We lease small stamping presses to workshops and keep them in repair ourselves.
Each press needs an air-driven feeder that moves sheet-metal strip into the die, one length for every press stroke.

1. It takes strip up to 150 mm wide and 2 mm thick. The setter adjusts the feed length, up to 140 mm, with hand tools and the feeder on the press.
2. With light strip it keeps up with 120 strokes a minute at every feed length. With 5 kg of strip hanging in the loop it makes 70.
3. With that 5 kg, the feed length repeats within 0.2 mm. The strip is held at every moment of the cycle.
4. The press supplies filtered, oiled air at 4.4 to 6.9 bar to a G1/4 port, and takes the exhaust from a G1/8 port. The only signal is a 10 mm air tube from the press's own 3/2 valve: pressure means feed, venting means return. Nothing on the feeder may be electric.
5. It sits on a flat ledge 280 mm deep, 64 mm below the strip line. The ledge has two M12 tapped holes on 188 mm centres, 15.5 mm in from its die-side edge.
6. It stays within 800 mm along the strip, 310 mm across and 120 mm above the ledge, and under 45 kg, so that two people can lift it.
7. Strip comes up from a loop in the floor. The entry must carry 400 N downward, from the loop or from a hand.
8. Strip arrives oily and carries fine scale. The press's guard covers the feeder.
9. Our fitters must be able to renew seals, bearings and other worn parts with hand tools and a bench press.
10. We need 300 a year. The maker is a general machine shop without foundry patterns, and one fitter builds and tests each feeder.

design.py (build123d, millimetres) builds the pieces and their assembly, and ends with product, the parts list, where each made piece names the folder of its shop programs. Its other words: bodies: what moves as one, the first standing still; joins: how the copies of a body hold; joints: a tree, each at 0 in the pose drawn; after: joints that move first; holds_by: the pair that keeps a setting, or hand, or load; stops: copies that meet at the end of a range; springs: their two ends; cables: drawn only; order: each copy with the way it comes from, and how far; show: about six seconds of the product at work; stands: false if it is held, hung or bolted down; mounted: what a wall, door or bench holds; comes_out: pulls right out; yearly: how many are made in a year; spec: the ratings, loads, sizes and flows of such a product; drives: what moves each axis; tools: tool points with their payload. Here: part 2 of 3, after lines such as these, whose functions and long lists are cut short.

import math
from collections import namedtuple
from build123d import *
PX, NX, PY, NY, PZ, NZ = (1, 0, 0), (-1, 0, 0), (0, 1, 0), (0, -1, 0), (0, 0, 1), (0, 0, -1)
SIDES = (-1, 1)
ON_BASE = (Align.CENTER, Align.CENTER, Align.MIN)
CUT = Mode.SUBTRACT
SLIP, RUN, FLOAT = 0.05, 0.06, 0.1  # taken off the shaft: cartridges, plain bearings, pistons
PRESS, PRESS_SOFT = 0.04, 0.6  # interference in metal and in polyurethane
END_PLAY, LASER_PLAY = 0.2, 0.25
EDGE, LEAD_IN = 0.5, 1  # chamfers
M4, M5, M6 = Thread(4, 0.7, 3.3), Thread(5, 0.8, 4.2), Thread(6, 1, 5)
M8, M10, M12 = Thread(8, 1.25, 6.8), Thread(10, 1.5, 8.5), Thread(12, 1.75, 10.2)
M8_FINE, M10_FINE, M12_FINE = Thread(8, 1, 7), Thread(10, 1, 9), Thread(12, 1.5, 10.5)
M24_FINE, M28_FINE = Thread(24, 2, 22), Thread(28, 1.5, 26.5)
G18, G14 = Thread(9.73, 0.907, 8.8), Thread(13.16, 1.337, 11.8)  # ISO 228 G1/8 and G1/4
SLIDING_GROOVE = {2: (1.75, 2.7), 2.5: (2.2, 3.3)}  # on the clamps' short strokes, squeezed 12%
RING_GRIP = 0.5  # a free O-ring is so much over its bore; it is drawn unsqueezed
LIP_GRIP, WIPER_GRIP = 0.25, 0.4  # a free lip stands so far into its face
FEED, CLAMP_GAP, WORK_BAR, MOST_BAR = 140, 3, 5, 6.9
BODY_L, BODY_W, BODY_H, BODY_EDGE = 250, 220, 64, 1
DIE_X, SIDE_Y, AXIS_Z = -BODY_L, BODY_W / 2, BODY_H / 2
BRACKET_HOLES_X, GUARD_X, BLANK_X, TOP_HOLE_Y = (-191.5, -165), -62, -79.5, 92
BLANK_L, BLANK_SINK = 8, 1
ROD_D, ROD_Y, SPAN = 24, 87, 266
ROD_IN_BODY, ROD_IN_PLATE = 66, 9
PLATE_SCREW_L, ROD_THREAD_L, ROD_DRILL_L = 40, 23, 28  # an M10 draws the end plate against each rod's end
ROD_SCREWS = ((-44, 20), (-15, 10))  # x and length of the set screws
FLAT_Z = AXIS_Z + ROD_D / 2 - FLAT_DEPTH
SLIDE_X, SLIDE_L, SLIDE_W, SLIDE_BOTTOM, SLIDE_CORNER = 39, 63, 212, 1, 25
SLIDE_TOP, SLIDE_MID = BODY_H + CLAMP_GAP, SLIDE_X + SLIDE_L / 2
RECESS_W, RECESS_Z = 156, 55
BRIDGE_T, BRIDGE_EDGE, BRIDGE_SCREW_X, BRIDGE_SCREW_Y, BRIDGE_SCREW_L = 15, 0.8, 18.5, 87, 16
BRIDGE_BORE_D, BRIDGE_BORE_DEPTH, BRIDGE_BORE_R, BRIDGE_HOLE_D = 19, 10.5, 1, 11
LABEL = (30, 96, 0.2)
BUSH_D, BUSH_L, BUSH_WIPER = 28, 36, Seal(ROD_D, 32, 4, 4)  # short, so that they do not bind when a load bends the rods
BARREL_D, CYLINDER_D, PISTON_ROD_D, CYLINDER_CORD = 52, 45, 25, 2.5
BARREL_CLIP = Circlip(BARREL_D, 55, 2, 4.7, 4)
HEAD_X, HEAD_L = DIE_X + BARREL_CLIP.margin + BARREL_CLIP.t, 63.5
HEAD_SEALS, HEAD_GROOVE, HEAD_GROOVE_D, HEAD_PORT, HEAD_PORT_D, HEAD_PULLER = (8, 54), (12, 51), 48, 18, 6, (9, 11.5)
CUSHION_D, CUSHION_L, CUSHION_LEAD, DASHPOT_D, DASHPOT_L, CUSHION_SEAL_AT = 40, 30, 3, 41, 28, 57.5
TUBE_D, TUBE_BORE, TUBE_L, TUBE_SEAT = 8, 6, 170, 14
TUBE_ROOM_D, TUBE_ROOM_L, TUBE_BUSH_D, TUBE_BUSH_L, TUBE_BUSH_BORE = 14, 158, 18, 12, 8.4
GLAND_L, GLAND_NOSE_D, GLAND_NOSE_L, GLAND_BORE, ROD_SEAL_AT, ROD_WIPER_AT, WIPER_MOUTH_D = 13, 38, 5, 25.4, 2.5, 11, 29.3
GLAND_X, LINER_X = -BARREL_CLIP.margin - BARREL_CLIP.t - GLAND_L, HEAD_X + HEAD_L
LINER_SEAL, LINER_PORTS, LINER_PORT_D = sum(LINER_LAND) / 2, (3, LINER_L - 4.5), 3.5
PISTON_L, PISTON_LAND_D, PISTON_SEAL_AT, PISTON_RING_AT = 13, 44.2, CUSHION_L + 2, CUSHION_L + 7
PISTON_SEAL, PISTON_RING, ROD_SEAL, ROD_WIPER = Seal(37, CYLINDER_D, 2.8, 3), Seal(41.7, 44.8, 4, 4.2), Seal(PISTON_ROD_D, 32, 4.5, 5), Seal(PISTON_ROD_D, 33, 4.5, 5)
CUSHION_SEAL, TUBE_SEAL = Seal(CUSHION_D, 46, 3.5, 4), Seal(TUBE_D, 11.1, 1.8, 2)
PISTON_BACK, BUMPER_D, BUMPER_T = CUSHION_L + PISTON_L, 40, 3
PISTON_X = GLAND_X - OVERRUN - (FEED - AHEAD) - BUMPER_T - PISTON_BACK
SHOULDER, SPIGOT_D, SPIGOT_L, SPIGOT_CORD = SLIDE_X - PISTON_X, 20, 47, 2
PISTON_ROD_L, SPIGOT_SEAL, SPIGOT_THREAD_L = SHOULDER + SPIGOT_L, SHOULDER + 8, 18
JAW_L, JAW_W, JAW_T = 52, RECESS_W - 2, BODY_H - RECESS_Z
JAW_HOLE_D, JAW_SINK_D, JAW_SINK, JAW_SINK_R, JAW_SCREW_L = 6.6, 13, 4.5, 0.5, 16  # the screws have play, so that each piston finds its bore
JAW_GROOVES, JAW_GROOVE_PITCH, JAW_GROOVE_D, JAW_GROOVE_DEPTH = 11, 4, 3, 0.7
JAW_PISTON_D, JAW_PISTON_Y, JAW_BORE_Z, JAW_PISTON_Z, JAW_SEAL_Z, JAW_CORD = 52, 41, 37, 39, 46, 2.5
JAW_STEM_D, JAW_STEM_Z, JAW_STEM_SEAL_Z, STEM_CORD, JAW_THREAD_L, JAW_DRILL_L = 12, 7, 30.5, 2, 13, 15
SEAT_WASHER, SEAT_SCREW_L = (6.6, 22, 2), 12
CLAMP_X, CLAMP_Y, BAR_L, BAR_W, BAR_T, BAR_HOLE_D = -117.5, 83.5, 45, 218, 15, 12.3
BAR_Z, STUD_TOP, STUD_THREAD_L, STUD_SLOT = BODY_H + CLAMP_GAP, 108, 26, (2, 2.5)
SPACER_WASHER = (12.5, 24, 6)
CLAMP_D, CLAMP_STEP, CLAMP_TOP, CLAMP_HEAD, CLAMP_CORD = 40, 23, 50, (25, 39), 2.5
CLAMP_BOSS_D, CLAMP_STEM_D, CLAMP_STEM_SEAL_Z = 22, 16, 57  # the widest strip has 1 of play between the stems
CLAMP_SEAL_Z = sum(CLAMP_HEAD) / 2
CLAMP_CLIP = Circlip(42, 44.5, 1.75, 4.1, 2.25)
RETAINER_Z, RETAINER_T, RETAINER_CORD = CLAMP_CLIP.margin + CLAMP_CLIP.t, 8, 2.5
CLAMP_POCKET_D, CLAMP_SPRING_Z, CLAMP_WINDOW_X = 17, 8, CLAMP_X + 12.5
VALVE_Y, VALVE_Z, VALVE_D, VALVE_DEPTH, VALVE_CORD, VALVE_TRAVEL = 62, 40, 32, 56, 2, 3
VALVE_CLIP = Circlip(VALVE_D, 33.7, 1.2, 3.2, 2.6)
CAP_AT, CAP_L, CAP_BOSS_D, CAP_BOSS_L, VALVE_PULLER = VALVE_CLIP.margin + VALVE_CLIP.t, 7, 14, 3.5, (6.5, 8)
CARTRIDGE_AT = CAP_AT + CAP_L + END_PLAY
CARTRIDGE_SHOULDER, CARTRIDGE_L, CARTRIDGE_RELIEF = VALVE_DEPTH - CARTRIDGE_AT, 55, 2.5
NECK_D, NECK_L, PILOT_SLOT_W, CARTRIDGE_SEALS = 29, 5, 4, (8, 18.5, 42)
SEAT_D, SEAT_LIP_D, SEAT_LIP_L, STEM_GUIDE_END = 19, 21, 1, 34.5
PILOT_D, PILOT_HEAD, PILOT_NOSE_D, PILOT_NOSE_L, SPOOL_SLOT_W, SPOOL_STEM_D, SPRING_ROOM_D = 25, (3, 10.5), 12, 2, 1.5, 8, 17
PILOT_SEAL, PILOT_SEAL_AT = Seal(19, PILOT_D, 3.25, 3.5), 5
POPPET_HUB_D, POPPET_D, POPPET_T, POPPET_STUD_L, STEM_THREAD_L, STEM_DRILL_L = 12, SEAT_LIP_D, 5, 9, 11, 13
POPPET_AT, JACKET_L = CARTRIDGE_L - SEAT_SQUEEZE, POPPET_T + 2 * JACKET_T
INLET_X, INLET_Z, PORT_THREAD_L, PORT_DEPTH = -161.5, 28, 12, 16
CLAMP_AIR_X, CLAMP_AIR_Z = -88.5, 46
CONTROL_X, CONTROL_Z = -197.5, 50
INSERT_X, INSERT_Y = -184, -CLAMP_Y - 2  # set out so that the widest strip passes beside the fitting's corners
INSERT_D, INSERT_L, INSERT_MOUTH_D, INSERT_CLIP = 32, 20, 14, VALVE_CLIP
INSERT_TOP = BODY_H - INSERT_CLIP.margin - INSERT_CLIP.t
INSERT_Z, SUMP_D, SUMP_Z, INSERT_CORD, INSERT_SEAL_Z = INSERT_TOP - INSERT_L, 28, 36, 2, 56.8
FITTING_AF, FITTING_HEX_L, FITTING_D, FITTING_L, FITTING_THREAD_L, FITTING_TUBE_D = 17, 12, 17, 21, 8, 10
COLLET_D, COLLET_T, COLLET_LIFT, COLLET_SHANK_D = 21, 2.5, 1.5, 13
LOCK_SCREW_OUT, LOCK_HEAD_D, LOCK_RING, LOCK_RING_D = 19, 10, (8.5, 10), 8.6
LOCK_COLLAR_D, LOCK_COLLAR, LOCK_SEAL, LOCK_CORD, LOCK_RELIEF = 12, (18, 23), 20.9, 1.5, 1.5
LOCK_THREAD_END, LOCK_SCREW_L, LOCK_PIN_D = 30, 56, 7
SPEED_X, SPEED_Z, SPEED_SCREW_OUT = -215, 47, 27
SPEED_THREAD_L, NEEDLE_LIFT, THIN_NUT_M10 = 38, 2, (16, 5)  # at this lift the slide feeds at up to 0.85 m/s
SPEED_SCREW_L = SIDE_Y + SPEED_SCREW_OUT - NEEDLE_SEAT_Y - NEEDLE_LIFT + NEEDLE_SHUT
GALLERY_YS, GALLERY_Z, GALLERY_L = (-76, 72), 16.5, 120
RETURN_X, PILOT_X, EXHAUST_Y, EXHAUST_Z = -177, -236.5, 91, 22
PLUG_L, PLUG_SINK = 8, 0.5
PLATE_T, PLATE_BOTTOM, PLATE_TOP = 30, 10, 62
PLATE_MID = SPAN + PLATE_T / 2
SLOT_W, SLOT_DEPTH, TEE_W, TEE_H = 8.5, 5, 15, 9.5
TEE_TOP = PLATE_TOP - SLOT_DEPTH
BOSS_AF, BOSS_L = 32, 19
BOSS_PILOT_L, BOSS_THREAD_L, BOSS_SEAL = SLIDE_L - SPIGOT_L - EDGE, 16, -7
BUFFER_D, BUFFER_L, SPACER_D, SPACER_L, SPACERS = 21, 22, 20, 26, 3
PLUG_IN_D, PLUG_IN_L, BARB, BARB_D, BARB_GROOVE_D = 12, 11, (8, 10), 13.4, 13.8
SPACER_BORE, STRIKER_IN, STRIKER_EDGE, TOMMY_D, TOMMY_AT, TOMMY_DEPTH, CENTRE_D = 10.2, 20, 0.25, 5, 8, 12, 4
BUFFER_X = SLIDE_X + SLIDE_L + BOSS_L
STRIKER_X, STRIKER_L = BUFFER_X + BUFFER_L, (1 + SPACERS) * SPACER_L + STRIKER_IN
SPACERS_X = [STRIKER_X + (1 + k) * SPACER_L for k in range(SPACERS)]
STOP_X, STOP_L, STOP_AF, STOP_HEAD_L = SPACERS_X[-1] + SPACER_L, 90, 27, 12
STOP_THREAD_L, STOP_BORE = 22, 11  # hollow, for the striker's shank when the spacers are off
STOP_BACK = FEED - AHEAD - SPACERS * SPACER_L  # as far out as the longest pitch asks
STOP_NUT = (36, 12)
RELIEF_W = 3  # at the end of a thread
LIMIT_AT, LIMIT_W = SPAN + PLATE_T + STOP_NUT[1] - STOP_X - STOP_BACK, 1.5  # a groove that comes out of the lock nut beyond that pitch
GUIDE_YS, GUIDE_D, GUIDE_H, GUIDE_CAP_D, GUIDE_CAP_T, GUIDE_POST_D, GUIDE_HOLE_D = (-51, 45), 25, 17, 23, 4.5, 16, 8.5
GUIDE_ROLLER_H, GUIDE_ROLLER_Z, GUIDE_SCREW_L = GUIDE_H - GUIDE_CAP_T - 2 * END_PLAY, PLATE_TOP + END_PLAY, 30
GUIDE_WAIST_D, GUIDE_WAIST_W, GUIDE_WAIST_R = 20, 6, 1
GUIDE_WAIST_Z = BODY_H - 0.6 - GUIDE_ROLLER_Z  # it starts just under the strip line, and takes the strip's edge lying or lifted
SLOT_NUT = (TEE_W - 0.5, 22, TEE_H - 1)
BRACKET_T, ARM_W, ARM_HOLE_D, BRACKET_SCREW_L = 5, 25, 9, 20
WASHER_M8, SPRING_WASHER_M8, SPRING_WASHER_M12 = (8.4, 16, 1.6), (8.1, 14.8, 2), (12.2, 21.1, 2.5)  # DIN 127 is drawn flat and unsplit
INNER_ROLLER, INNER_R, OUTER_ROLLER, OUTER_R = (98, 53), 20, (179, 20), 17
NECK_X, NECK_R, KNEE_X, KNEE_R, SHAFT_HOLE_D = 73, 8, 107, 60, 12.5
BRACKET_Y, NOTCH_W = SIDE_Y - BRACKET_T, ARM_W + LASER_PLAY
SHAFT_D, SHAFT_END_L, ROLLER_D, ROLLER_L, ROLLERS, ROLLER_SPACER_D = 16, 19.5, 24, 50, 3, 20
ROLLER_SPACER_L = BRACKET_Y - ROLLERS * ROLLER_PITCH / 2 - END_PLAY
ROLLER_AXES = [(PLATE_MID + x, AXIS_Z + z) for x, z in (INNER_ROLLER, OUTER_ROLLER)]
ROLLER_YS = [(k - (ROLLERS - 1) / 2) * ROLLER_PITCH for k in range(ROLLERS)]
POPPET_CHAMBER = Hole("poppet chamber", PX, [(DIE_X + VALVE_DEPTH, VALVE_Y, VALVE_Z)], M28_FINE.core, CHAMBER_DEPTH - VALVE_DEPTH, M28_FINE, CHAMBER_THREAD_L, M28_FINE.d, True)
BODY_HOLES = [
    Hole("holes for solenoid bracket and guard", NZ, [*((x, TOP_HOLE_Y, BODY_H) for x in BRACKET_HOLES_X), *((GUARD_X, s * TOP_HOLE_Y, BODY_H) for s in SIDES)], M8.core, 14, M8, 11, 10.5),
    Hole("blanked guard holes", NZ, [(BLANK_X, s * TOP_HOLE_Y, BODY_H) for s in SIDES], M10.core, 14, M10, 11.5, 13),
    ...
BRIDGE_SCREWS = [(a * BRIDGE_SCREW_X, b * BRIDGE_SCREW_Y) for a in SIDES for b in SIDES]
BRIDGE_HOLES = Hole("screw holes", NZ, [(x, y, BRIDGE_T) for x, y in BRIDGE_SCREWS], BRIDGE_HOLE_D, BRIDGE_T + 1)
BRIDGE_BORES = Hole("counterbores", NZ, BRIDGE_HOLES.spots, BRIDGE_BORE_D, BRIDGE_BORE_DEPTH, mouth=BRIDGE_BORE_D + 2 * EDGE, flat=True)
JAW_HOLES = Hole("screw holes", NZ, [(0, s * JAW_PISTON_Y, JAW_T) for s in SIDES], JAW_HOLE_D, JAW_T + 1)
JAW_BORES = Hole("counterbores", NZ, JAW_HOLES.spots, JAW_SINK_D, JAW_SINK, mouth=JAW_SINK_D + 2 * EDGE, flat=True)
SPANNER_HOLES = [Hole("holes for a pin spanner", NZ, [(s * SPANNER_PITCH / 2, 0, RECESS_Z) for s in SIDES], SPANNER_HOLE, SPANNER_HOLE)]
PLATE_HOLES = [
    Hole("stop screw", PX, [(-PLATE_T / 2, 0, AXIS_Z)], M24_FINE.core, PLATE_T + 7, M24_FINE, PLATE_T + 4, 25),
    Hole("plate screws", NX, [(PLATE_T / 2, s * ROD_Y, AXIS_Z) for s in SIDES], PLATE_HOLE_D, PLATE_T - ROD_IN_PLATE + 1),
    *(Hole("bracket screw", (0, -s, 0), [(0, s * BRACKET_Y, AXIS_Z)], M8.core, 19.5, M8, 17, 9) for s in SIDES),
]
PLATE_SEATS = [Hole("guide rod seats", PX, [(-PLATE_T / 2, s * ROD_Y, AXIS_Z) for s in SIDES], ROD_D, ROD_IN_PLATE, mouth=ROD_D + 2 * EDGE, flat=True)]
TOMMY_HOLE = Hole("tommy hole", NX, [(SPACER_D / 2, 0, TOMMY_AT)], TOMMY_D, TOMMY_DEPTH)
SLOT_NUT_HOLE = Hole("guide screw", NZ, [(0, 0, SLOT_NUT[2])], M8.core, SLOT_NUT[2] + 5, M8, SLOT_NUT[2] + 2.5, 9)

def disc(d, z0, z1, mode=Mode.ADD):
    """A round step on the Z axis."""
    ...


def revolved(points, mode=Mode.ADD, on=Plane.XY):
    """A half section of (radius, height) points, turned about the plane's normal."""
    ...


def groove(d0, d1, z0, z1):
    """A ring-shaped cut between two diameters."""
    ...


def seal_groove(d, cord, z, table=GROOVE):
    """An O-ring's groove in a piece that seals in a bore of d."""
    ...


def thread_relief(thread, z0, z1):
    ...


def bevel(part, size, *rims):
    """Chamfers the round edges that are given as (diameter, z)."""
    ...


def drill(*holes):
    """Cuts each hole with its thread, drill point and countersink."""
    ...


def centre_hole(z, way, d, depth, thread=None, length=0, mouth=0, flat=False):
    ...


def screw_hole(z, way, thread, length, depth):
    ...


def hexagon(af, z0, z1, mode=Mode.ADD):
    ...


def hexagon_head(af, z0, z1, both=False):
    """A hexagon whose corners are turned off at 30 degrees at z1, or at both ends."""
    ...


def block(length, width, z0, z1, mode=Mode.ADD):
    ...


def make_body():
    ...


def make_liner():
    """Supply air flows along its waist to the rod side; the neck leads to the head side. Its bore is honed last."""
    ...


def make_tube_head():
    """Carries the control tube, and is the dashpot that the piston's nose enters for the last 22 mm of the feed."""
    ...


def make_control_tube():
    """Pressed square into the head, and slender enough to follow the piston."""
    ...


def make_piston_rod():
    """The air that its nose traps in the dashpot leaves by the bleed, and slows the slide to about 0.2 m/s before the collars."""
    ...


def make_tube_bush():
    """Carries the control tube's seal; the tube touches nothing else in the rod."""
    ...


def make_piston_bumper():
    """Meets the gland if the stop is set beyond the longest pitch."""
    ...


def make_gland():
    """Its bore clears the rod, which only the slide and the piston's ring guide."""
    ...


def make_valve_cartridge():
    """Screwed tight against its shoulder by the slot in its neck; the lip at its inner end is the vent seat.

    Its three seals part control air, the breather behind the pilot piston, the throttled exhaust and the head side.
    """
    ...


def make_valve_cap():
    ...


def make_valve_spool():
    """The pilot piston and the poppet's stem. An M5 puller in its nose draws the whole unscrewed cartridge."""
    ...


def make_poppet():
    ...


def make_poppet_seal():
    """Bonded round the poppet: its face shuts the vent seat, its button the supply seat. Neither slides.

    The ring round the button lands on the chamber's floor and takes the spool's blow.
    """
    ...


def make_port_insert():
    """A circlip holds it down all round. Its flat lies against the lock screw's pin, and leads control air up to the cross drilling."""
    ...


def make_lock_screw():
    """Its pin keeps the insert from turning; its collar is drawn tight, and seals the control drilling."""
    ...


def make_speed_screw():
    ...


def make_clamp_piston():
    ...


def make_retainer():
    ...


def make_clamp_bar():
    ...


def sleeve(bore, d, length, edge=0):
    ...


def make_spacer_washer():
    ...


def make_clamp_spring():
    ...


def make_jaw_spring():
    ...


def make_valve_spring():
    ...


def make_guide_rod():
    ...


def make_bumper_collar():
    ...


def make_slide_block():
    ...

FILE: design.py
def make_jaw_piston():
    head, stem = JAW_PISTON_D - FLOAT, JAW_STEM_D - RUN
    with BuildPart() as piston:
        disc(head, JAW_PISTON_Z, RECESS_Z)
        disc(stem, JAW_STEM_Z, JAW_PISTON_Z)
        bevel(piston, EDGE, (head, JAW_PISTON_Z), (head, RECESS_Z), (stem, JAW_STEM_Z))
        seal_groove(JAW_PISTON_D, JAW_CORD, JAW_SEAL_Z, SLIDING_GROOVE)
        seal_groove(JAW_STEM_D, STEM_CORD, JAW_STEM_SEAL_Z, SLIDING_GROOVE)
        for z, way in ((RECESS_Z, NZ), (JAW_STEM_Z, PZ)):
            screw_hole(z, way, M6, JAW_THREAD_L, JAW_DRILL_L)
        drill(*SPANNER_HOLES)
    return piston.part


def make_jaw():
    """The grooves across its face take the oil off the strip, so that it grips."""
    with BuildPart() as jaw:
        block(JAW_L, JAW_W, 0, JAW_T)
        chamfer(jaw.faces().sort_by(Axis.Z)[-1].edges(), LEAD_IN)
        drill(JAW_BORES)
        fillet(jaw.edges().filter_by(GeomType.CIRCLE).group_by(Axis.Z)[0], JAW_SINK_R)
        drill(JAW_HOLES)
        with Locations((0, 0, JAW_T - JAW_GROOVE_DEPTH + JAW_GROOVE_D / 2)), GridLocations(JAW_GROOVE_PITCH, 0, JAW_GROOVES, 1):
            Cylinder(JAW_GROOVE_D / 2, JAW_W, rotation=(90, 0, 0), mode=CUT)
    return jaw.part


def make_bridge():
    with BuildPart() as bridge:
        block(SLIDE_L, SLIDE_W, 0, BRIDGE_T)
        chamfer(bridge.edges().filter_by(Plane.XY), BRIDGE_EDGE)
        drill(BRIDGE_BORES)
        fillet(bridge.edges().filter_by(GeomType.CIRCLE).group_by(Axis.Z)[0], BRIDGE_BORE_R)
        drill(BRIDGE_HOLES)
    return bridge.part


def make_rod_screw():
    """Draws the slide against the piston rod's shoulder, shuts the rod's bore and carries the buffer."""
    pilot, tip = SPIGOT_D - SLIP, -BOSS_PILOT_L - BOSS_THREAD_L
    with BuildPart() as screw:
        hexagon_head(BOSS_AF, 0, BOSS_L)
        disc(pilot, -BOSS_PILOT_L, 0)
        disc(M12_FINE.d, tip, -BOSS_PILOT_L)
        bevel(screw, LEAD_IN, (pilot, -BOSS_PILOT_L), (M12_FINE.d, tip))
        groove(M12_FINE.d - 2, M12_FINE.d + 1, -BOSS_PILOT_L - RELIEF_W, -BOSS_PILOT_L)
        seal_groove(SPIGOT_D, SPIGOT_CORD, BOSS_SEAL)
        centre_hole(BOSS_L, NZ, PLUG_IN_D, PLUG_IN_L, mouth=PLUG_IN_D + 2 * EDGE, flat=True)
        disc(BARB_GROOVE_D, BOSS_L - BARB[1], BOSS_L - BARB[0], CUT)
    return screw.part


def make_buffer():
    """Takes 2 J at each return at 5 bar, with 10 MPa on the striker's whole face. Its barb snaps into the rod screw, and its plug bears on the floor."""
    plug, barb = PLUG_IN_D / 2, BARB_D / 2
    with BuildPart() as buffer:
        disc(BUFFER_D, 0, BUFFER_L)
        disc(PLUG_IN_D, -PLUG_IN_L, 0)
        revolved([(plug, -BARB[0]), (barb, -BARB[0]), (barb, -BARB[0] - EDGE), (plug, -BARB[1])])
        bevel(buffer, EDGE, (BUFFER_D, BUFFER_L), (PLUG_IN_D, -PLUG_IN_L))
    return buffer.part


# ---- End plate, stop and guides
def make_end_plate():
    with BuildPart() as plate:
        block(PLATE_T, BODY_W, PLATE_BOTTOM, PLATE_TOP)
        chamfer(plate.edges().filter_by(Axis.Z), EDGE)
        chamfer(plate.edges().filter_by(Plane.XY), EDGE)
        block(SLOT_W, BODY_W, TEE_TOP, PLATE_TOP, CUT)
        block(TEE_W, BODY_W, TEE_TOP - TEE_H, TEE_TOP, CUT)
        chamfer(plate.edges().filter_by(Axis.Y).filter_by_position(Axis.X, -SLOT_W / 2, SLOT_W / 2), EDGE)
        ends = plate.edges().filter_by(Plane.XZ).filter_by_position(Axis.X, -TEE_W / 2, TEE_W / 2)
        chamfer(ends.filter_by_position(Axis.Z, TEE_TOP - TEE_H, PLATE_TOP - EDGE), EDGE)
        with Locations([(0, s * SIDE_Y, AXIS_Z) for s in SIDES]):
            Box(PLATE_T, 2 * BRACKET_T, NOTCH_W, mode=CUT)
        lips = plate.edges().filter_by(Axis.X).filter_by_position(Axis.Z, AXIS_Z - NOTCH_W / 2, AXIS_Z + NOTCH_W / 2).group_by(Axis.Y)
        chamfer(lips[0] + lips[-1], EDGE)
        drill(*PLATE_SEATS, *PLATE_HOLES)
    return plate.part


def make_stop_screw():
    length = STOP_L + STOP_HEAD_L
    with BuildPart() as screw:
        hexagon_head(STOP_AF, STOP_L, length)
        disc(M24_FINE.d, 0, STOP_L)
        bevel(screw, LEAD_IN, (M24_FINE.d, 0))
        thread_relief(M24_FINE, STOP_L - RELIEF_W, STOP_L)
        thread_relief(M24_FINE, LIMIT_AT - LIMIT_W, LIMIT_AT)
        screw_hole(0, PZ, M10, STOP_THREAD_L + 2 * M10.pitch, STOP_THREAD_L + 4 * M10.pitch)
        centre_hole(length, NZ, STOP_BORE, length - STOP_THREAD_L, mouth=STOP_BORE + 2 * EDGE)
    return screw.part


def make_striker():
    """The buffer's solid anvil. Its shank screws into the stop screw and clamps the spacers between the two."""
    with BuildPart() as striker:
        disc(SPACER_D, 0, SPACER_L)
        disc(M10.d, SPACER_L, STRIKER_L)
        bevel(striker, STRIKER_EDGE, (SPACER_D, 0))
        bevel(striker, EDGE, (SPACER_D, SPACER_L))
        bevel(striker, LEAD_IN, (M10.d, STRIKER_L))
        thread_relief(M10, SPACER_L, SPACER_L + RELIEF_W)
        revolved([(0, STRIKER_L), (CENTRE_D / 2, STRIKER_L), (0, STRIKER_L - CENTRE_D / 2 / math.tan(math.radians(30)))], CUT)
        drill(TOMMY_HOLE)
    return striker.part


def make_pitch_spacer():
    """It hangs on the striker's shank, and lifts off when that is slackened."""
    with BuildPart() as spacer:
        add(sleeve(SPACER_BORE, SPACER_D, SPACER_L, EDGE))
        Box(SPACER_D, SPACER_BORE, SPACER_L, align=(Align.MIN, Align.CENTER, Align.MIN), mode=CUT)
    return spacer.part


def make_guide_post():
    d = GUIDE_POST_D - RUN
    with BuildPart() as post:
        disc(d, 0, GUIDE_H)
        disc(GUIDE_CAP_D, GUIDE_H - GUIDE_CAP_T, GUIDE_H)
        disc(GUIDE_HOLE_D, 0, GUIDE_H, CUT)
        bevel(post, LEAD_IN, (GUIDE_CAP_D, GUIDE_H))
        bevel(post, EDGE, (GUIDE_CAP_D, GUIDE_H - GUIDE_CAP_T))
        bevel(post, EDGE / 2, (d, 0))
    return post.part


def make_guide_roller():
    with BuildPart() as roller:
        add(sleeve(GUIDE_POST_D, GUIDE_D, GUIDE_ROLLER_H, EDGE))
        with BuildSketch(Plane.XZ):
            with Locations((GUIDE_WAIST_D / 2, GUIDE_WAIST_Z)):
                RectangleRounded(GUIDE_D, GUIDE_WAIST_W, GUIDE_WAIST_R, align=(Align.MIN, Align.MIN))
        revolve(axis=Axis.Z, mode=CUT)
    return roller.part


def make_slot_nut():
    length, width, height = SLOT_NUT
    with BuildPart() as nut:
        block(length, width, 0, height)
        drill(SLOT_NUT_HOLE)
    return nut.part


def tangent(a, ra, b, rb):
    """The ends of the line that touches two circles, on the left of the way from a to b."""
    way = Vector(b) - Vector(a)
    normal = way.normalized().rotate(Axis.Z, math.degrees(math.acos((ra - rb) / way.length)))
    return Vector(a) + normal * ra, Vector(b) + normal * rb


def make_bracket():
    half, start = ARM_W / 2, -PLATE_T / 2
    neck = tangent((NECK_X, half), 0, INNER_ROLLER, INNER_R)
    back = tangent(INNER_ROLLER, INNER_R, OUTER_ROLLER, OUTER_R)
    belly = tangent(OUTER_ROLLER, OUTER_R, (KNEE_X, -half), 0)
    with BuildPart() as bracket:
        with BuildSketch() as outline:
            with BuildLine():
                Polyline(*belly, (start, -half), (start, half), *neck)
                TangentArc(neck[1], back[0], tangent=neck[1] - neck[0])
                Line(*back)
                TangentArc(back[1], belly[0], tangent=back[1] - back[0])
            make_face()
            fillet(outline.vertices().sort_by_distance(neck[0])[0], NECK_R)
            fillet(outline.vertices().sort_by_distance(belly[1])[0], KNEE_R)
            Circle(ARM_HOLE_D / 2, mode=CUT)
            with Locations(INNER_ROLLER, OUTER_ROLLER):
                Circle(SHAFT_HOLE_D / 2, mode=CUT)
        extrude(amount=BRACKET_T, dir=PZ)
    return bracket.part


def make_roller_shaft():
    end = BRACKET_Y + SHAFT_END_L
    with BuildPart() as shaft:
        disc(SHAFT_D - RUN, -BRACKET_Y, BRACKET_Y)
        disc(M12.d, -end, end)
        bevel(shaft, LEAD_IN, (M12.d, -end), (M12.d, end))
    return shaft.part


def make_roller():
    return sleeve(SHAFT_D, ROLLER_D, ROLLER_L, BRIDGE_EDGE)


def make_roller_spacer():
    return sleeve(SHAFT_D, ROLLER_SPACER_D, ROLLER_SPACER_L, EDGE)


# ---- Bought parts
def shank(d, z0, z1):
    """A screw's shank from z0 down to its chamfered tip at z1."""
    revolved([(0, z0), (d / 2, z0), (d / 2, z1 + 0.6), (d / 2 - 0.6, z1), (0, z1)])


def make_cap_screw(d, length):  # ISO 4762
    head, key = {8: (13, 6), 10: (16, 8)}[d]
    with BuildPart() as screw:
        disc(head, 0, d)
        bevel(screw, d / 10, (head, d))
        shank(d, 0, -length)
        hexagon(key, 0.45 * d, d, CUT)
    return screw.part


def make_set_screw(d, length):  # ISO 4026, and DIN 906 plugs, whose taper is left out
    with BuildPart() as screw:
        shank(d, 0, -length)
        hexagon(d // 2, -0.39 * length, 0, CUT)
    return screw.part


def make_button_screw(length):  # ISO 7380 M6
    with BuildPart() as screw:
        revolved([(0, 0), (5.25, 0), (5.25, 0.5), (4.75, 1.3), (2.3, 3.3), (0, 3.3)])
        shank(M6.d, 0, -length)
        hexagon(4, 1.3, 3.3, CUT)
    return screw.part


def make_nut(d, af, height):  # ISO 4035
    with BuildPart() as nut:
        hexagon_head(af, 0, height, both=True)
        disc(d, 0, height, CUT)
    return nut.part


def make_flange_nut():  # DIN 6927 M12; the squeezed crown that locks it on the thread is drawn round
    af, height, flange, rim = 18, 12, 26, 1.8
    with BuildPart() as nut:
        hexagon_head(af, 0, height)
        revolved([(0, 0), (flange / 2, 0), (flange / 2, rim), (af / 2 - EDGE, 2 * rim), (0, 2 * rim)])
        disc(M12.d, 0, height, CUT)
    return nut.part


def make_dome_nut():  # DIN 1587 M12
    af, hex_height, dome, height, thread = 18, 9.6, 17.1, 24, 14.4
    with BuildPart() as nut:
        hexagon_head(af, 0, hex_height, both=True)
        disc(dome, hex_height, height - dome / 2)
        with Locations((0, 0, height - dome / 2)):
            Sphere(dome / 2, arc_size1=0, align=ON_BASE)
        disc(M12.d, 0, thread, CUT)
    return nut.part


def make_o_ring(bore, cord):
    with BuildPart() as ring:
        Torus((bore + cord) / 2, cord / 2)
    return ring.part


def profile_ring(seal, *outline, grip=LIP_GRIP):
    """A seal's section in shares of its height and width; 0 and 1 across are its free lips."""
    inner, height = seal.inner / 2 - grip, (seal.outer - seal.inner) / 2 + 2 * grip
    with BuildPart() as ring:
        revolved([(inner + across * height, along * seal.width) for across, along in outline])
    return ring.part


def make_cup_seal(seal):  # its lips face +Z
    return profile_ring(seal, (0.15, 0), (0.85, 0), (1, 0.85), (0.8, 1), (0.5, 0.45), (0.2, 1), (0, 0.85))


def make_piston_seal():
    return profile_ring(PISTON_SEAL, (0, 0.5), (0.15, 0), (0.35, 0), (0.5, 0.3), (0.65, 0), (0.85, 0), (1, 0.5), (0.85, 1), (0.65, 1), (0.5, 0.7), (0.35, 1), (0.15, 1))


def make_guide_ring():
    with BuildPart() as ring:
        add(sleeve(PISTON_RING.inner, PISTON_RING.outer, PISTON_RING.width))
        Box(PISTON_RING.outer, 2, PISTON_RING.width, align=(Align.MAX, Align.CENTER, Align.MIN), mode=CUT)
    return ring.part


def make_x_ring(seal):
    return profile_ring(seal, (0, 0.2), (0.2, 0), (0.5, 0.15), (0.8, 0), (1, 0.2), (0.85, 0.5), (1, 0.8), (0.8, 1), (0.5, 0.85), (0.2, 1), (0, 0.8), (0.15, 0.5))


def make_rod_wiper():  # its lip stands out toward +Z
    return profile_ring(ROD_WIPER, (0.2, 0), (1, 0), (1, 1), (0.45, 1), (0.2, 1.35), (0, 1.35), (0.2, 0.7), grip=WIPER_GRIP)


def make_bush_wiper():  # its steel insert is left out
    return profile_ring(BUSH_WIPER, (0.3, 0), (1, 0), (1, 0.85), (0.9, 1), (0.7, 1), (0.55, 0.45), (0.2, 1), (0, 0.9))


def make_circlip(clip):  # DIN 472; of even width
    eye = clip.bore / 2 - 0.55 * clip.width
    with BuildPart() as ring:
        with BuildSketch():
            Circle(clip.groove / 2)
            Circle(clip.groove / 2 - clip.width, mode=CUT)
            with PolarLocations(eye, 2, -22, 88):
                Circle(0.6 * clip.width)
                Circle(0.25 * clip.width, mode=CUT)
            Polygon((0, 0), *(Vector(clip.groove, 0).rotate(Axis.Z, a) for a in (-16, 16)), align=None, mode=CUT)
        extrude(amount=clip.t)
    return ring.part


def make_fitting():  # G1/4 with a shoulder, for 10 mm tube; its captive seals and grab ring are left out
    with BuildPart() as fitting:
        shank(G14.d, 0, -FITTING_THREAD_L)
        hexagon_head(FITTING_AF, 0, FITTING_HEX_L, both=True)
        disc(FITTING_D - END_PLAY, FITTING_HEX_L, FITTING_L)
        disc(8, -FITTING_THREAD_L, 0, CUT)
        disc(FITTING_TUBE_D, 0, FITTING_L, CUT)
        disc(COLLET_SHANK_D, FITTING_HEX_L, FITTING_L, CUT)
        disc(COLLET_SHANK_D + 1, FITTING_HEX_L + 1, FITTING_HEX_L + 3, CUT)
    return fitting.part


def make_fitting_collet():
    top = FITTING_L + COLLET_LIFT + COLLET_T
    with BuildPart() as collet:
        disc(COLLET_SHANK_D, FITTING_HEX_L, top)
        disc(COLLET_SHANK_D + 1, FITTING_HEX_L + 1, FITTING_HEX_L + 3)
        disc(COLLET_D, top - COLLET_T, top)
        disc(FITTING_TUBE_D, FITTING_HEX_L, top, CUT)
        bevel(collet, EDGE, (COLLET_D, top))
        bevel(collet, LEAD_IN, (FITTING_TUBE_D, top))
    return collet.part


def make_label():
    with BuildPart() as label:
        Box(*LABEL, align=ON_BASE)
    return label.part


# ---- Assembly
TURN_TO = {PX: (0, 90, 0), NX: (0, -90, 0), PY: (-90, 0, 0), NY: (90, 0, 0), PZ: (0, 0, 0), NZ: (180, 0, 0)}


def place(x, y, z, way=PZ, spin=0):
    """Puts a piece's origin at x, y, z, with its Z along way."""
    return Location((x, y, z), TURN_TO[way]) * Rot(0, 0, spin)


def on_axis(x, spin=0):
    return place(x, 0, AXIS_Z, PX, spin)


def in_valve(depth):
    return place(DIE_X + depth, VALVE_Y, VALVE_Z, PX)


def on_studs(z, spin=0):
    return [place(CLAMP_X, s * CLAMP_Y, z, PZ, spin) for s in SIDES]


def under_jaw(z, way=PZ):
    return [place(SLIDE_MID, s * JAW_PISTON_Y, z, way) for s in SIDES]


def on_guides(z):
    return [place(PLATE_MID, y, z) for y in GUIDE_YS]


def on_brackets(lift):
    return [place(PLATE_MID, s * (SIDE_Y + lift), AXIS_Z, (0, s, 0)) for s in SIDES]


def ring_bore(bore, cord):
    """The stock O-ring for a piston: it sits snug on its groove's root."""
    return bore - 2 * cord + RING_GRIP


def piston_ring(bore, cord):
    return make_o_ring(ring_bore(bore, cord), cord)


BAR_TOP, BRIDGE_TOP, VALVE_X = BAR_Z + BAR_T, SLIDE_TOP + BRIDGE_T, DIE_X + CARTRIDGE_AT
SIDE_PLUGS = [(CLAMP_AIR_X, -1, CLAMP_AIR_Z), (CLAMP_AIR_X, 1, CLAMP_AIR_Z), (RETURN_X, 1, VALVE_Z), (CONTROL_X, 1, GALLERY_Z)]

if __name__ == "__main__":
    barrel_clip, clamp_clip = make_circlip(BARREL_CLIP), make_circlip(CLAMP_CLIP)
    barrel_seal, valve_seal, spigot_seal = piston_ring(BARREL_D, CYLINDER_CORD), piston_ring(VALVE_D, VALVE_CORD), piston_ring(SPIGOT_D, SPIGOT_CORD)
    clamp_seal, clamp_stem_seal, retainer_seal = piston_ring(CLAMP_D, CLAMP_CORD), piston_ring(CLAMP_STEM_D, STEM_CORD), piston_ring(CLAMP_CLIP.bore, RETAINER_CORD)
    jaw_seal, jaw_stem_seal, bush_wiper = piston_ring(JAW_PISTON_D, JAW_CORD), piston_ring(JAW_STEM_D, STEM_CORD), make_bush_wiper()
    plug_m8, plug_m10, plug_m12, blank = make_set_screw(8, PLUG_L), make_set_screw(10, PLUG_L), make_set_screw(12, PLUG_L), make_set_screw(10, BLANK_L)
    long_set_screw, short_set_screw = (make_set_screw(10, length) for _, length in ROD_SCREWS)
    clamp_piston, retainer, clamp_spring, spacer_washer = make_clamp_piston(), make_retainer(), make_clamp_spring(), make_spacer_washer()
    stud_nut, guide_rod, collar, bush = make_flange_nut(), make_guide_rod(), make_bumper_collar(), sleeve(ROD_D, BUSH_D + PRESS, BUSH_L, EDGE)
    jaw_piston, jaw_spring, seat_washer = make_jaw_piston(), make_jaw_spring(), sleeve(*SEAT_WASHER)
    jaw_screw, seat_screw, plate_screw = make_button_screw(JAW_SCREW_L), make_button_screw(SEAT_SCREW_L), make_cap_screw(10, PLATE_SCREW_L)
    bridge_screw, guide_screw, bracket_screw = make_cap_screw(10, BRIDGE_SCREW_L), make_cap_screw(8, GUIDE_SCREW_L), make_cap_screw(8, BRACKET_SCREW_L)
    spacer, post, guide_roller, slot_nut = make_pitch_spacer(), make_guide_post(), make_guide_roller(), make_slot_nut()
    bracket, bracket_washer, spring_washer = make_bracket(), sleeve(*WASHER_M8), sleeve(*SPRING_WASHER_M8)
    shaft, roller, roller_spacer, shaft_washer, dome_nut = make_roller_shaft(), make_roller(), make_roller_spacer(), sleeve(*SPRING_WASHER_M12), make_dome_nut()
    assembly = Compound(children=[
        Location() * make_body(),  # Body-1
        *[place(x, s * (SIDE_Y - PLUG_SINK), z, (0, s, 0)) * plug_m10 for x, s, z in SIDE_PLUGS],  # Side plug
        *[place(DIE_X + PLUG_SINK, y, GALLERY_Z, NX) * plug_m12 for y in GALLERY_YS],  # Gallery plug
        *[place(x, y, PLUG_SINK, NZ) * plug_m8 for x, y in ((PILOT_X, GALLERY_YS[1]), (SPEED_X, EXHAUST_Y))],  # Bottom plug
        place(INLET_X, SIDE_Y - PLUG_SINK, VALVE_Z, PY) * make_set_screw(G14.d, PLUG_L),  # Port plug-1
        *[place(BLANK_X, s * TOP_HOLE_Y, BODY_H - BLANK_SINK) * blank for s in SIDES],  # Blanking screw
        on_axis(HEAD_X) * make_tube_head(),  # Tube head-1
        place(HEAD_X + CUSHION_SEAL_AT + CUSHION_SEAL.groove, 0, AXIS_Z, NX) * make_cup_seal(CUSHION_SEAL),  # Cushion seal-1
        on_axis(LINER_X - DASHPOT_L - TUBE_SEAT) * make_control_tube(),  # Control tube-1
        on_axis(LINER_X) * make_liner(),  # Liner-1
        on_axis(GLAND_X) * make_gland(),  # Gland-1
        *[on_axis(x) * barrel_seal for x in (*(HEAD_X + z for z in HEAD_SEALS), LINER_X + LINER_SEAL, GLAND_X + GLAND_L / 2)],  # Barrel seal
        place(GLAND_X + ROD_SEAL_AT + ROD_SEAL.groove, 0, AXIS_Z, NX) * make_cup_seal(ROD_SEAL),  # Rod seal-1
        on_axis(GLAND_X + ROD_WIPER_AT) * make_rod_wiper(),  # Rod wiper-1
        *[on_axis(x, -60) * barrel_clip for x in (HEAD_X - BARREL_CLIP.t, GLAND_X + GLAND_L)],  # Barrel circlip
        on_axis(PISTON_X) * make_piston_rod(),  # Piston rod-1
        on_axis(PISTON_X + PISTON_SEAL_AT) * make_piston_seal(),  # Piston seal-1
        on_axis(PISTON_X + PISTON_RING_AT) * make_guide_ring(),  # Piston guide ring-1
        on_axis(PISTON_X + PISTON_BACK) * make_piston_bumper(),  # Piston bumper-1
        on_axis(PISTON_X) * make_tube_bush(),  # Tube bush-1
        on_axis(PISTON_X + (TUBE_BUSH_L - TUBE_SEAL.width) / 2) * make_x_ring(TUBE_SEAL),  # Tube seal-1
        *[on_axis(x) * spigot_seal for x in (PISTON_X + SPIGOT_SEAL, SLIDE_X + SLIDE_L + BOSS_SEAL)],  # Spigot seal
        in_valve(CARTRIDGE_AT) * make_valve_cartridge(),  # Valve cartridge-1
        in_valve(CAP_AT) * make_valve_cap(),  # Valve cap-1
        *[in_valve(z) * valve_seal for z in (*(CARTRIDGE_AT + z for z in CARTRIDGE_SEALS), CAP_AT + CAP_L / 2)],  # Cartridge seal
        in_valve(VALVE_CLIP.margin) * make_circlip(VALVE_CLIP),  # Valve circlip-1
        in_valve(CARTRIDGE_AT) * make_valve_spool(),  # Valve spool-1
        place(VALVE_X + PILOT_SEAL_AT + PILOT_SEAL.groove, VALVE_Y, VALVE_Z, NX) * make_cup_seal(PILOT_SEAL),  # Pilot seal-1
        in_valve(CARTRIDGE_AT + POPPET_AT) * make_poppet(),  # Poppet-1
        in_valve(CARTRIDGE_AT + POPPET_AT) * make_poppet_seal(),  # Poppet seal-1
        in_valve(CARTRIDGE_AT + PILOT_HEAD[1]) * make_valve_spring(),  # Valve spring-1
        place(SPEED_X, SIDE_Y + SPEED_SCREW_OUT, SPEED_Z, NY) * make_speed_screw(),  # Speed screw-1
        place(SPEED_X, SIDE_Y, SPEED_Z, PY) * make_nut(10, *THIN_NUT_M10),  # Speed lock nut-1

        place(INSERT_X, INSERT_Y, INSERT_Z) * make_port_insert(),  # Port insert-1
        place(INSERT_X, INSERT_Y, INSERT_SEAL_Z) * piston_ring(INSERT_D, INSERT_CORD),  # Insert seal-1
        place(INSERT_X, INSERT_Y, INSERT_TOP, PZ, 135) * make_circlip(INSERT_CLIP),  # Insert circlip-1
        place(CONTROL_X, -SIDE_Y - LOCK_SCREW_OUT, CONTROL_Z, PY) * make_lock_screw(),  # Lock screw-1
        place(CONTROL_X, LOCK_SEAL - SIDE_Y - LOCK_SCREW_OUT, CONTROL_Z, PY) * piston_ring(LOCK_COLLAR_D, LOCK_CORD),  # Lock screw seal-1
        place(INSERT_X, INSERT_Y, INSERT_TOP) * make_fitting(),  # Fitting-1
        place(INSERT_X, INSERT_Y, INSERT_TOP) * make_fitting_collet(),  # Fitting collet-1
        *[at * clamp_piston for at in on_studs(0, 30)],  # Clamp piston
        *[at * clamp_seal for at in on_studs(CLAMP_SEAL_Z)],  # Clamp piston seal
        *[at * clamp_stem_seal for at in on_studs(CLAMP_STEM_SEAL_Z)],  # Clamp stem seal
        *[at * clamp_spring for at in on_studs(CLAMP_SPRING_Z)],  # Clamp spring
        *[at * retainer for at in on_studs(RETAINER_Z)],  # Retainer
        *[at * retainer_seal for at in on_studs(RETAINER_Z + RETAINER_T / 2)],  # Retainer seal
        *[at * clamp_clip for at in on_studs(CLAMP_CLIP.margin)],  # Retainer circlip
        place(CLAMP_X, 0, BAR_Z) * make_clamp_bar(),  # Clamp bar-1
        *[at * spacer_washer for at in on_studs(BAR_TOP)],  # Spacer washer
        *[at * stud_nut for at in on_studs(BAR_TOP + SPACER_WASHER[2], 15)],  # Stud nut
        *[place(-ROD_IN_BODY, s * ROD_Y, AXIS_Z, PX) * guide_rod for s in SIDES],  # Guide rod
        *[place(ROD_SCREWS[0][0], s * ROD_Y, FLAT_Z + ROD_SCREWS[0][1]) * long_set_screw for s in SIDES],  # Long set screw
        *[place(ROD_SCREWS[1][0], s * ROD_Y, FLAT_Z + ROD_SCREWS[1][1]) * short_set_screw for s in SIDES],  # Short set screw
        *[place(0, s * ROD_Y, AXIS_Z, PX) * collar for s in SIDES],  # Bumper collar
        place(SLIDE_MID, 0, 0) * make_slide_block(),  # Slide block-1
        *[place(SLIDE_MID - BUSH_L / 2, s * ROD_Y, AXIS_Z, PX) * bush for s in SIDES],  # Guide bush
        *[place(SLIDE_MID + end * (SLIDE_L / 2 - BUSH_WIPER.groove), s * ROD_Y, AXIS_Z, (end, 0, 0)) * bush_wiper for end in SIDES for s in SIDES],  # Bush wiper
        *[at * jaw_piston for at in under_jaw(0)],  # Jaw piston
        *[at * jaw_seal for at in under_jaw(JAW_SEAL_Z)],  # Jaw piston seal
        *[at * jaw_stem_seal for at in under_jaw(JAW_STEM_SEAL_Z)],  # Jaw stem seal
        *[at * jaw_spring for at in under_jaw(JAW_STEM_Z)],  # Jaw spring
        *[at * seat_washer for at in under_jaw(JAW_STEM_Z, NZ)],  # Seat washer
        *[at * seat_screw for at in under_jaw(JAW_STEM_Z - SEAT_WASHER[2], NZ)],  # Seat screw
        place(SLIDE_MID, 0, RECESS_Z) * make_jaw(),  # Jaw-1
        *[at * jaw_screw for at in under_jaw(BODY_H - JAW_SINK)],  # Jaw screw
        place(SLIDE_MID, 0, SLIDE_TOP) * make_bridge(),  # Bridge-1
        *[place(SLIDE_MID + x, y, BRIDGE_TOP - BRIDGE_BORE_DEPTH) * bridge_screw for x, y in BRIDGE_SCREWS],  # Bridge screw
        place(SLIDE_MID, 0, BRIDGE_TOP) * make_label(),  # Label-1
        on_axis(SLIDE_X + SLIDE_L) * make_rod_screw(),  # Rod screw-1
        on_axis(BUFFER_X) * make_buffer(),  # Buffer-1
        place(PLATE_MID, 0, 0) * make_end_plate(),  # End plate-1
        *[place(SPAN + PLATE_T, s * ROD_Y, AXIS_Z, PX) * plate_screw for s in SIDES],  # Plate screw
        on_axis(STOP_X, 15) * make_stop_screw(),  # Stop screw-1
        on_axis(SPAN + PLATE_T, 30) * make_nut(24, *STOP_NUT),  # Stop lock nut-1
        *[on_axis(x) * spacer for x in SPACERS_X],  # Pitch spacer
        on_axis(STRIKER_X) * make_striker(),  # Striker-1
        *[at * slot_nut for at in on_guides(TEE_TOP - SLOT_NUT[2])],  # Slot nut
        *[at * post for at in on_guides(PLATE_TOP)],  # Guide post
        *[at * guide_roller for at in on_guides(GUIDE_ROLLER_Z)],  # Guide roller
        *[at * guide_screw for at in on_guides(PLATE_TOP + GUIDE_H)],  # Guide screw
        *[place(PLATE_MID, y, AXIS_Z, NY) * bracket for y in (-BRACKET_Y, SIDE_Y)],  # Bracket
        *[at * bracket_washer for at in on_brackets(0)],  # Bracket washer
        *[at * spring_washer for at in on_brackets(WASHER_M8[2])],  # Spring washer
        *[at * bracket_screw for at in on_brackets(WASHER_M8[2] + SPRING_WASHER_M8[2])],  # Bracket screw
        *[place(x, 0, z, PY) * shaft for x, z in ROLLER_AXES],  # Roller shaft
        *[place(x, y - ROLLER_L / 2, z, PY) * roller for x, z in ROLLER_AXES for y in ROLLER_YS],  # Roller
        *[place(x, s * BRACKET_Y, z, (0, -s, 0)) * roller_spacer for x, z in ROLLER_AXES for s in SIDES],  # Roller spacer
        *[place(x, s * SIDE_Y, z, (0, s, 0)) * shaft_washer for x, z in ROLLER_AXES for s in SIDES],  # Shaft washer
        *[place(x, s * (SIDE_Y + SPRING_WASHER_M12[2]), z, (0, s, 0)) * dome_nut for x, z in ROLLER_AXES for s in SIDES],  # Dome nut
    ])


def made(name, material, finish, **more):
    return {name: {"folder": name.lower().replace(" ", "_"), "material": material, "finish": finish, **more}}


def bought(name, what, finish, **more):
    return {name: {"bought": what, "finish": finish, **more}}


def piston_o_ring(name, bore, cord):
    return bought(name, f"ORING {ring_bore(bore, cord):g}x{cord:g}", "black rubber", material="rubber NBR")


def profile_seal(name, kind, seal):
    return bought(name, f"{kind} {seal.inner:g} x {seal.outer:g} x {seal.width:g}", "black rubber", material="rubber NBR")


def circlip(name, clip):
    return bought(name, f"internal circlip DIN 472 {clip.bore}x{clip.t}", BLACK, material="spring steel", flexible=True)


def thread(size, z0, z1, male=True):
    return {"male": male, "d": size.d, "pitch": size.pitch, "from": [0, 0, z0], "to": [0, 0, z1]}


def taper_plug(name, called, size):
    return bought(name, f"taper pipe plug DIN 906 {called}", BLACK, material=C45, threads=[thread(size, 0, -PLUG_L)])


def tapped(holes):
    return [{**thread(h.thread, 0, 0, False), "from": at, "to": list(Vector(at) + Vector(h.way) * h.length)} for h in holes if h.thread for at in h.spots]


def copies(name, count):
    return [f"{name}-{k + 1}" for k in range(count)]


def put(names, way, travel):
    return {"put": [names] if isinstance(names, str) else names, "from": list(way), "travel": travel}


def built_aside(name, first, steps, way, travel):
    """A group that is built on its first piece, and then put in from way."""
    return [{"group": name, "steps": [{"put": [first]}, *steps]}, put("@" + name, way, travel)]


def force(bar, d, less=0):
    """Newtons from a piston of d with a rod of less."""
    return bar / 10 * math.pi / 4 * (d * d - less * less)


def air_drive(joint, by, d, less, count, speed):
    rated, peak = (round(count * force(bar, d, less)) for bar in (WORK_BAR, MOST_BAR))
    return {joint: {"joint": joint, "by": by, "rated": rated, "peak": peak, "speed": speed, "brake": False}}


def turns(size, travel):
    """Degrees that move a screw so far."""
    return travel / size.pitch * 360


def stroke(clamps, to, seconds):
    return [{"move": clamps, "seconds": 0.2}, {"move": {"feed": to}, "seconds": seconds}]


def air(inlet, outlet, **valve):
    return {"of": "air", "bar": MOST_BAR, "in": inlet, "out": outlet, "bore": 2, **valve}


BLACK, GREY = "blackened steel", "#646b70 blackened steel"
C45, FREE_CUT, TOOL_STEEL = "steel C45", "free-cutting steel 11SMnPb30", "tool steel O1"
GUIDES, SPACER_BODIES = ("near guide", "far guide"), [f"spacer {k + 1}" for k in range(SPACERS)]
ROLLER_BODIES = [f"{which} roller {k + 1}" for which in ("inner", "outer") for k in range(ROLLERS)]
STOP_IN, STOP_OUT = turns(M24_FINE, STOP_X + STOP_L - SPAN - PLATE_T - STOP_NUT[1]), turns(M24_FINE, STOP_BACK)
STRIKER_SLACK, STRIKER_OFF, STRIKER_HOME = -360, -turns(M10, STRIKER_IN + 1), turns(M10, SPACERS * SPACER_L)
NEEDLE_TURN, NEEDLE_OFF, NEEDLE_NUT_OFF = (turns(M10, lift) for lift in (NEEDLE_LIFT, SPEED_SCREW_L - SPEED_SCREW_OUT + 1, SPEED_SCREW_OUT + 1))
LIFT_OUT = 70
SPACERS_OFF, SPACERS_ON = dict.fromkeys(SPACER_BODIES, LIFT_OUT), dict.fromkeys(SPACER_BODIES, 0)
FEEDING = {"moving clamp": CLAMP_GAP, "fixed clamp": 0, "valve": VALVE_TRAVEL}
RETURNING = {"moving clamp": 0, "fixed clamp": -CLAMP_GAP, "valve": 0}
DRIVES = {
    **air_drive("feed", ["Liner-1", "Piston rod-1"], CYLINDER_D, math.hypot(PISTON_ROD_D, TUBE_D), 1, 850),  # pulling; it returns with 220 N
    **air_drive("moving clamp", ["Slide block-1", "Jaw piston-1"], JAW_PISTON_D, JAW_STEM_D, 2, 100),
    **air_drive("fixed clamp", ["Body-1", "Clamp piston-1"], CLAMP_D, CLAMP_STEM_D, 2, 100),
    **air_drive("valve", ["Valve cartridge-1", "Valve spool-1"], PILOT_D, 0, 1, 500),
}
SUPPLY, CONTROL, EXHAUST = [INLET_X, 2 - SIDE_Y, INLET_Z], [INSERT_X, INSERT_Y, INSERT_TOP + FITTING_L], [SPEED_X, SIDE_Y - 2, EXHAUST_Z]
HEAD_SIDE, ROD_SIDE = ([x, (CYLINDER_D + PISTON_ROD_D) / 4, AXIS_Z] for x in ((LINER_X + PISTON_X) / 2, (PISTON_X + PISTON_BACK + GLAND_X) / 2))

product = {
    "name": "Pneumatic strip feeder 150 x 140",
    "yearly": 300,
    "pieces": {
        **made("Body", C45, GREY, threads=tapped([*BODY_HOLES, POPPET_CHAMBER])),
        **made("Liner", "brass C360", "brass"),
        **made("Tube head", "aluminium 6061-T6", "aluminium"),
        **made("Control tube", "stainless steel 304", "stainless steel"),
        **made("Piston rod", "alloy steel 42CrMo4", "chrome", threads=[thread(M12_FINE, PISTON_ROD_L, PISTON_ROD_L - SPIGOT_THREAD_L, False)]),
        **made("Tube bush", "brass C360", "brass"),
        **made("Piston bumper", "TPU", "white plastic"),  # 95 Shore A
        **made("Gland", "phosphor bronze", "bronze"),
        **made("Valve cartridge", "brass C360", "brass", threads=[thread(M28_FINE, CARTRIDGE_SHOULDER + CARTRIDGE_RELIEF, CARTRIDGE_L - SEAT_LIP_L)]),
        **made("Valve cap", "brass C360", "brass"),
        **made("Valve spool", "stainless steel 303", "stainless steel", threads=[thread(M4, POPPET_AT, POPPET_AT - STEM_THREAD_L, False)]),
        **made("Poppet", "brass C360", "brass", threads=[thread(M4, -RELIEF_W / 2, -POPPET_STUD_L)]),
        **made("Poppet seal", "rubber NBR", "black rubber"),  # 85 Shore A
        **made("Valve spring", "stainless steel 304", "stainless steel"),
        **made("Speed screw", FREE_CUT, BLACK, threads=[thread(M10, 0, SPEED_THREAD_L)]),
        **made("Port insert", "acetal (POM)", "white plastic"),
        **made("Lock screw", "alloy steel 42CrMo4", BLACK, threads=[thread(M10_FINE, LOCK_COLLAR[1] + LOCK_RELIEF, LOCK_THREAD_END)]),
        **made("Clamp piston", "alloy steel 42CrMo4", "nickel", threads=[thread(M12, STUD_TOP - STUD_THREAD_L, STUD_TOP)]),
        **made("Clamp spring", "spring steel", BLACK),
        **made("Retainer", FREE_CUT, BLACK),
        **made("Clamp bar", TOOL_STEEL, GREY),
        **made("Spacer washer", FREE_CUT, BLACK),
        **made("Guide rod", "hardened shaft steel", "chrome"),
        **made("Bumper collar", "TPU", "white plastic"),  # 95 Shore A
        **made("Slide block", C45, GREY),
        **made("Jaw piston", C45, "nickel"),
        **made("Jaw spring", "spring steel", BLACK),
        **made("Jaw", TOOL_STEEL, BLACK),
        **made("Bridge", TOOL_STEEL, GREY),
        **made("Rod screw", C45, BLACK, threads=[thread(M12_FINE, -BOSS_PILOT_L - RELIEF_W, -BOSS_PILOT_L - BOSS_THREAD_L)]),
        **made("Buffer", "TPU", "white plastic"),  # 60 Shore D
        **made("End plate", C45, BLACK, threads=tapped(PLATE_HOLES)),
        **made("Stop screw", "alloy steel 42CrMo4", BLACK, threads=[thread(M24_FINE, 0, STOP_L - RELIEF_W), thread(M10, 0, STOP_THREAD_L, False)]),
        **made("Striker", "alloy steel 42CrMo4", BLACK, threads=[thread(M10, SPACER_L + RELIEF_W, STRIKER_L)]),
        **made("Pitch spacer", C45, BLACK),
        **made("Slot nut", C45, BLACK),
        **made("Guide post", FREE_CUT, BLACK),
        **made("Guide roller", "case-hardening steel 16MnCr5", BLACK),
        **made("Bracket", "mild steel S235", BLACK),
        **made("Roller shaft", C45, BLACK),
        **made("Roller", "case-hardening steel 16MnCr5", BLACK),
        **made("Roller spacer", FREE_CUT, BLACK),
        **taper_plug("Side plug", "M10x1", M10_FINE),
        **taper_plug("Gallery plug", "M12x1.5", M12_FINE),
        **taper_plug("Bottom plug", "M8x1", M8_FINE),
        **taper_plug("Port plug", "R1/4", G14),
        **bought("Blanking screw", f"ISO4026 M10x{BLANK_L}", BLACK),
        **bought("Long set screw", f"ISO4026 M10x{ROD_SCREWS[0][1]}", "zinc steel"),
        **bought("Short set screw", f"ISO4026 M10x{ROD_SCREWS[1][1]}", BLACK),
        **bought("Speed lock nut", "ISO4035 M10", "zinc steel"),
        **bought("Stud nut", "all-metal prevailing-torque flange lock nut DIN 6927 M12, yellow zinc", "#c4a860 zinc steel", material="bolt steel 23MnB4", threads=[thread(M12, 0, 12, False)]),
        **bought("Seat washer", "extra large washer ISO 7094 6.6 x 22", "zinc steel", material="mild steel S235"),
        **bought("Seat screw", f"ISO7380 M6x{SEAT_SCREW_L}", BLACK),
        **bought("Jaw screw", f"ISO7380 M6x{JAW_SCREW_L}", BLACK),
        **bought("Bridge screw", f"ISO4762 M10x{BRIDGE_SCREW_L}", BLACK),
        **bought("Guide bush", f"oil-impregnated sintered bronze bush {ROD_D} x {BUSH_D} x {BUSH_L}", "bronze", material="sintered bronze"),
        **bought("Plate screw", f"ISO4762 M10x{PLATE_SCREW_L}", BLACK),
        **bought("Stop lock nut", "ISO4035 M24x2", BLACK),
        **bought("Guide screw", f"ISO4762 M8x{GUIDE_SCREW_L}", BLACK),
        **bought("Bracket washer", "ISO7089 M8", BLACK),
        **bought("Spring washer", "spring lock washer DIN 127 8", BLACK, material="spring steel"),
        **bought("Bracket screw", f"ISO4762 M8x{BRACKET_SCREW_L}", BLACK),
        **bought("Shaft washer", "spring lock washer DIN 127 12", BLACK, material="spring steel"),
        **bought("Dome nut", "DIN1587 M12", "zinc steel"),
        **bought("Fitting", "push-in fitting G1/4 with seal for 10 mm tube, 10 bar", "brass", material="brass C360", threads=[thread(G14, 0, -FITTING_THREAD_L)]),
        **bought("Fitting collet", "push-in fitting G1/4 with seal for 10 mm tube, 10 bar", "#1846e0 plastic", material="acetal (POM)"),
        **bought("Label", "self-adhesive foil label 30 x 96", "aluminium", material="aluminium 1050-H14"),
        **circlip("Barrel circlip", BARREL_CLIP),
        **circlip("Valve circlip", VALVE_CLIP),
        **circlip("Retainer circlip", CLAMP_CLIP),
        **circlip("Insert circlip", INSERT_CLIP),
        **profile_seal("Piston seal", "double-acting pneumatic piston seal", PISTON_SEAL),
        **profile_seal("Rod seal", "pneumatic U-cup rod seal", ROD_SEAL),
        **profile_seal("Rod wiper", "lip wiper seal", ROD_WIPER),
        **profile_seal("Cushion seal", "pneumatic U-cup rod seal", CUSHION_SEAL),  # its lips face the dashpot, and let the return air in
        **profile_seal("Tube seal", "X-ring seal", TUBE_SEAL),
        **profile_seal("Pilot seal", "pneumatic U-cup piston seal", PILOT_SEAL),
        **profile_seal("Bush wiper", "press-in wiper seal", BUSH_WIPER),
        **bought("Piston guide ring", "split PTFE guide ring 45 x 4 x 1.55", "#6b4a2b plastic", material="PTFE", flexible=True),
        **piston_o_ring("Barrel seal", BARREL_D, CYLINDER_CORD),
        **piston_o_ring("Spigot seal", SPIGOT_D, SPIGOT_CORD),
        **piston_o_ring("Cartridge seal", VALVE_D, VALVE_CORD),
        **piston_o_ring("Insert seal", INSERT_D, INSERT_CORD),
        **piston_o_ring("Lock screw seal", LOCK_COLLAR_D, LOCK_CORD),
        **piston_o_ring("Retainer seal", CLAMP_CLIP.bore, RETAINER_CORD),
        **piston_o_ring("Clamp piston seal", CLAMP_D, CLAMP_CORD),
        **piston_o_ring("Clamp stem seal", CLAMP_STEM_D, STEM_CORD),
        **piston_o_ring("Jaw piston seal", JAW_PISTON_D, JAW_CORD),
        **piston_o_ring("Jaw stem seal", JAW_STEM_D, STEM_CORD),
    },
    "bodies": {
        "frame": ["Body-1"],
        "slide": ["Slide block-1", "Piston rod-1", "Piston seal-1", "Piston guide ring-1", "Piston bumper-1", "Tube bush-1", "Tube seal-1", *copies("Spigot seal", 2),
                  *copies("Guide bush", 2), *copies("Bush wiper", 4), "Bridge-1", *copies("Bridge screw", 4), "Label-1", "Rod screw-1", "Buffer-1", *copies("Jaw spring", 2)],
        "jaw": ["Jaw-1", *(c for name in ("Jaw piston", "Jaw piston seal", "Jaw stem seal", "Jaw screw", "Seat washer", "Seat screw") for c in copies(name, 2))],
        "bar": ["Clamp bar-1", *(c for name in ("Clamp piston", "Clamp piston seal", "Clamp stem seal", "Spacer washer", "Stud nut") for c in copies(name, 2))],
        "spool": ["Valve spool-1", "Pilot seal-1", "Poppet-1", "Poppet seal-1"],
        "needle": ["Speed screw-1"],
        "needle nut": ["Speed lock nut-1"],
        "stop": ["Stop screw-1"],
        "stop nut": ["Stop lock nut-1"],
        "striker": ["Striker-1"],
        **{name: [f"Pitch spacer-{k}"] for k, name in enumerate(SPACER_BODIES, 1)},
        **{name: [f"Guide post-{k}", f"Slot nut-{k}"] for k, name in enumerate(GUIDES, 1)},
        **{name + " screw": [f"Guide screw-{k}"] for k, name in enumerate(GUIDES, 1)},
        **{name + " roller": [f"Guide roller-{k}"] for k, name in enumerate(GUIDES, 1)},
        **{name: [f"Roller-{k}"] for k, name in enumerate(ROLLER_BODIES, 1)},
    },
    "joins": [
        ["Control tube-1", "Tube head-1", "press"],
        ["Tube bush-1", "Piston rod-1", "press"],
        ["Piston bumper-1", "Piston rod-1", "press"],
        ["Poppet seal-1", "Poppet-1", "overmould"],
        ["Label-1", "Bridge-1", "glue"],
        ["Buffer-1", "Rod screw-1", "snap"],
        *([name, "Slide block-1", "press"] for name in (*copies("Guide bush", 2), *copies("Bush wiper", 4))),
        *([f"Bumper collar-{k}", f"Guide rod-{k}", "press"] for k in (1, 2)),
        *([clip, "Body-1", "snap"] for clip in (*copies("Barrel circlip", 2), *copies("Retainer circlip", 2), "Valve circlip-1", "Insert circlip-1")),
    ],
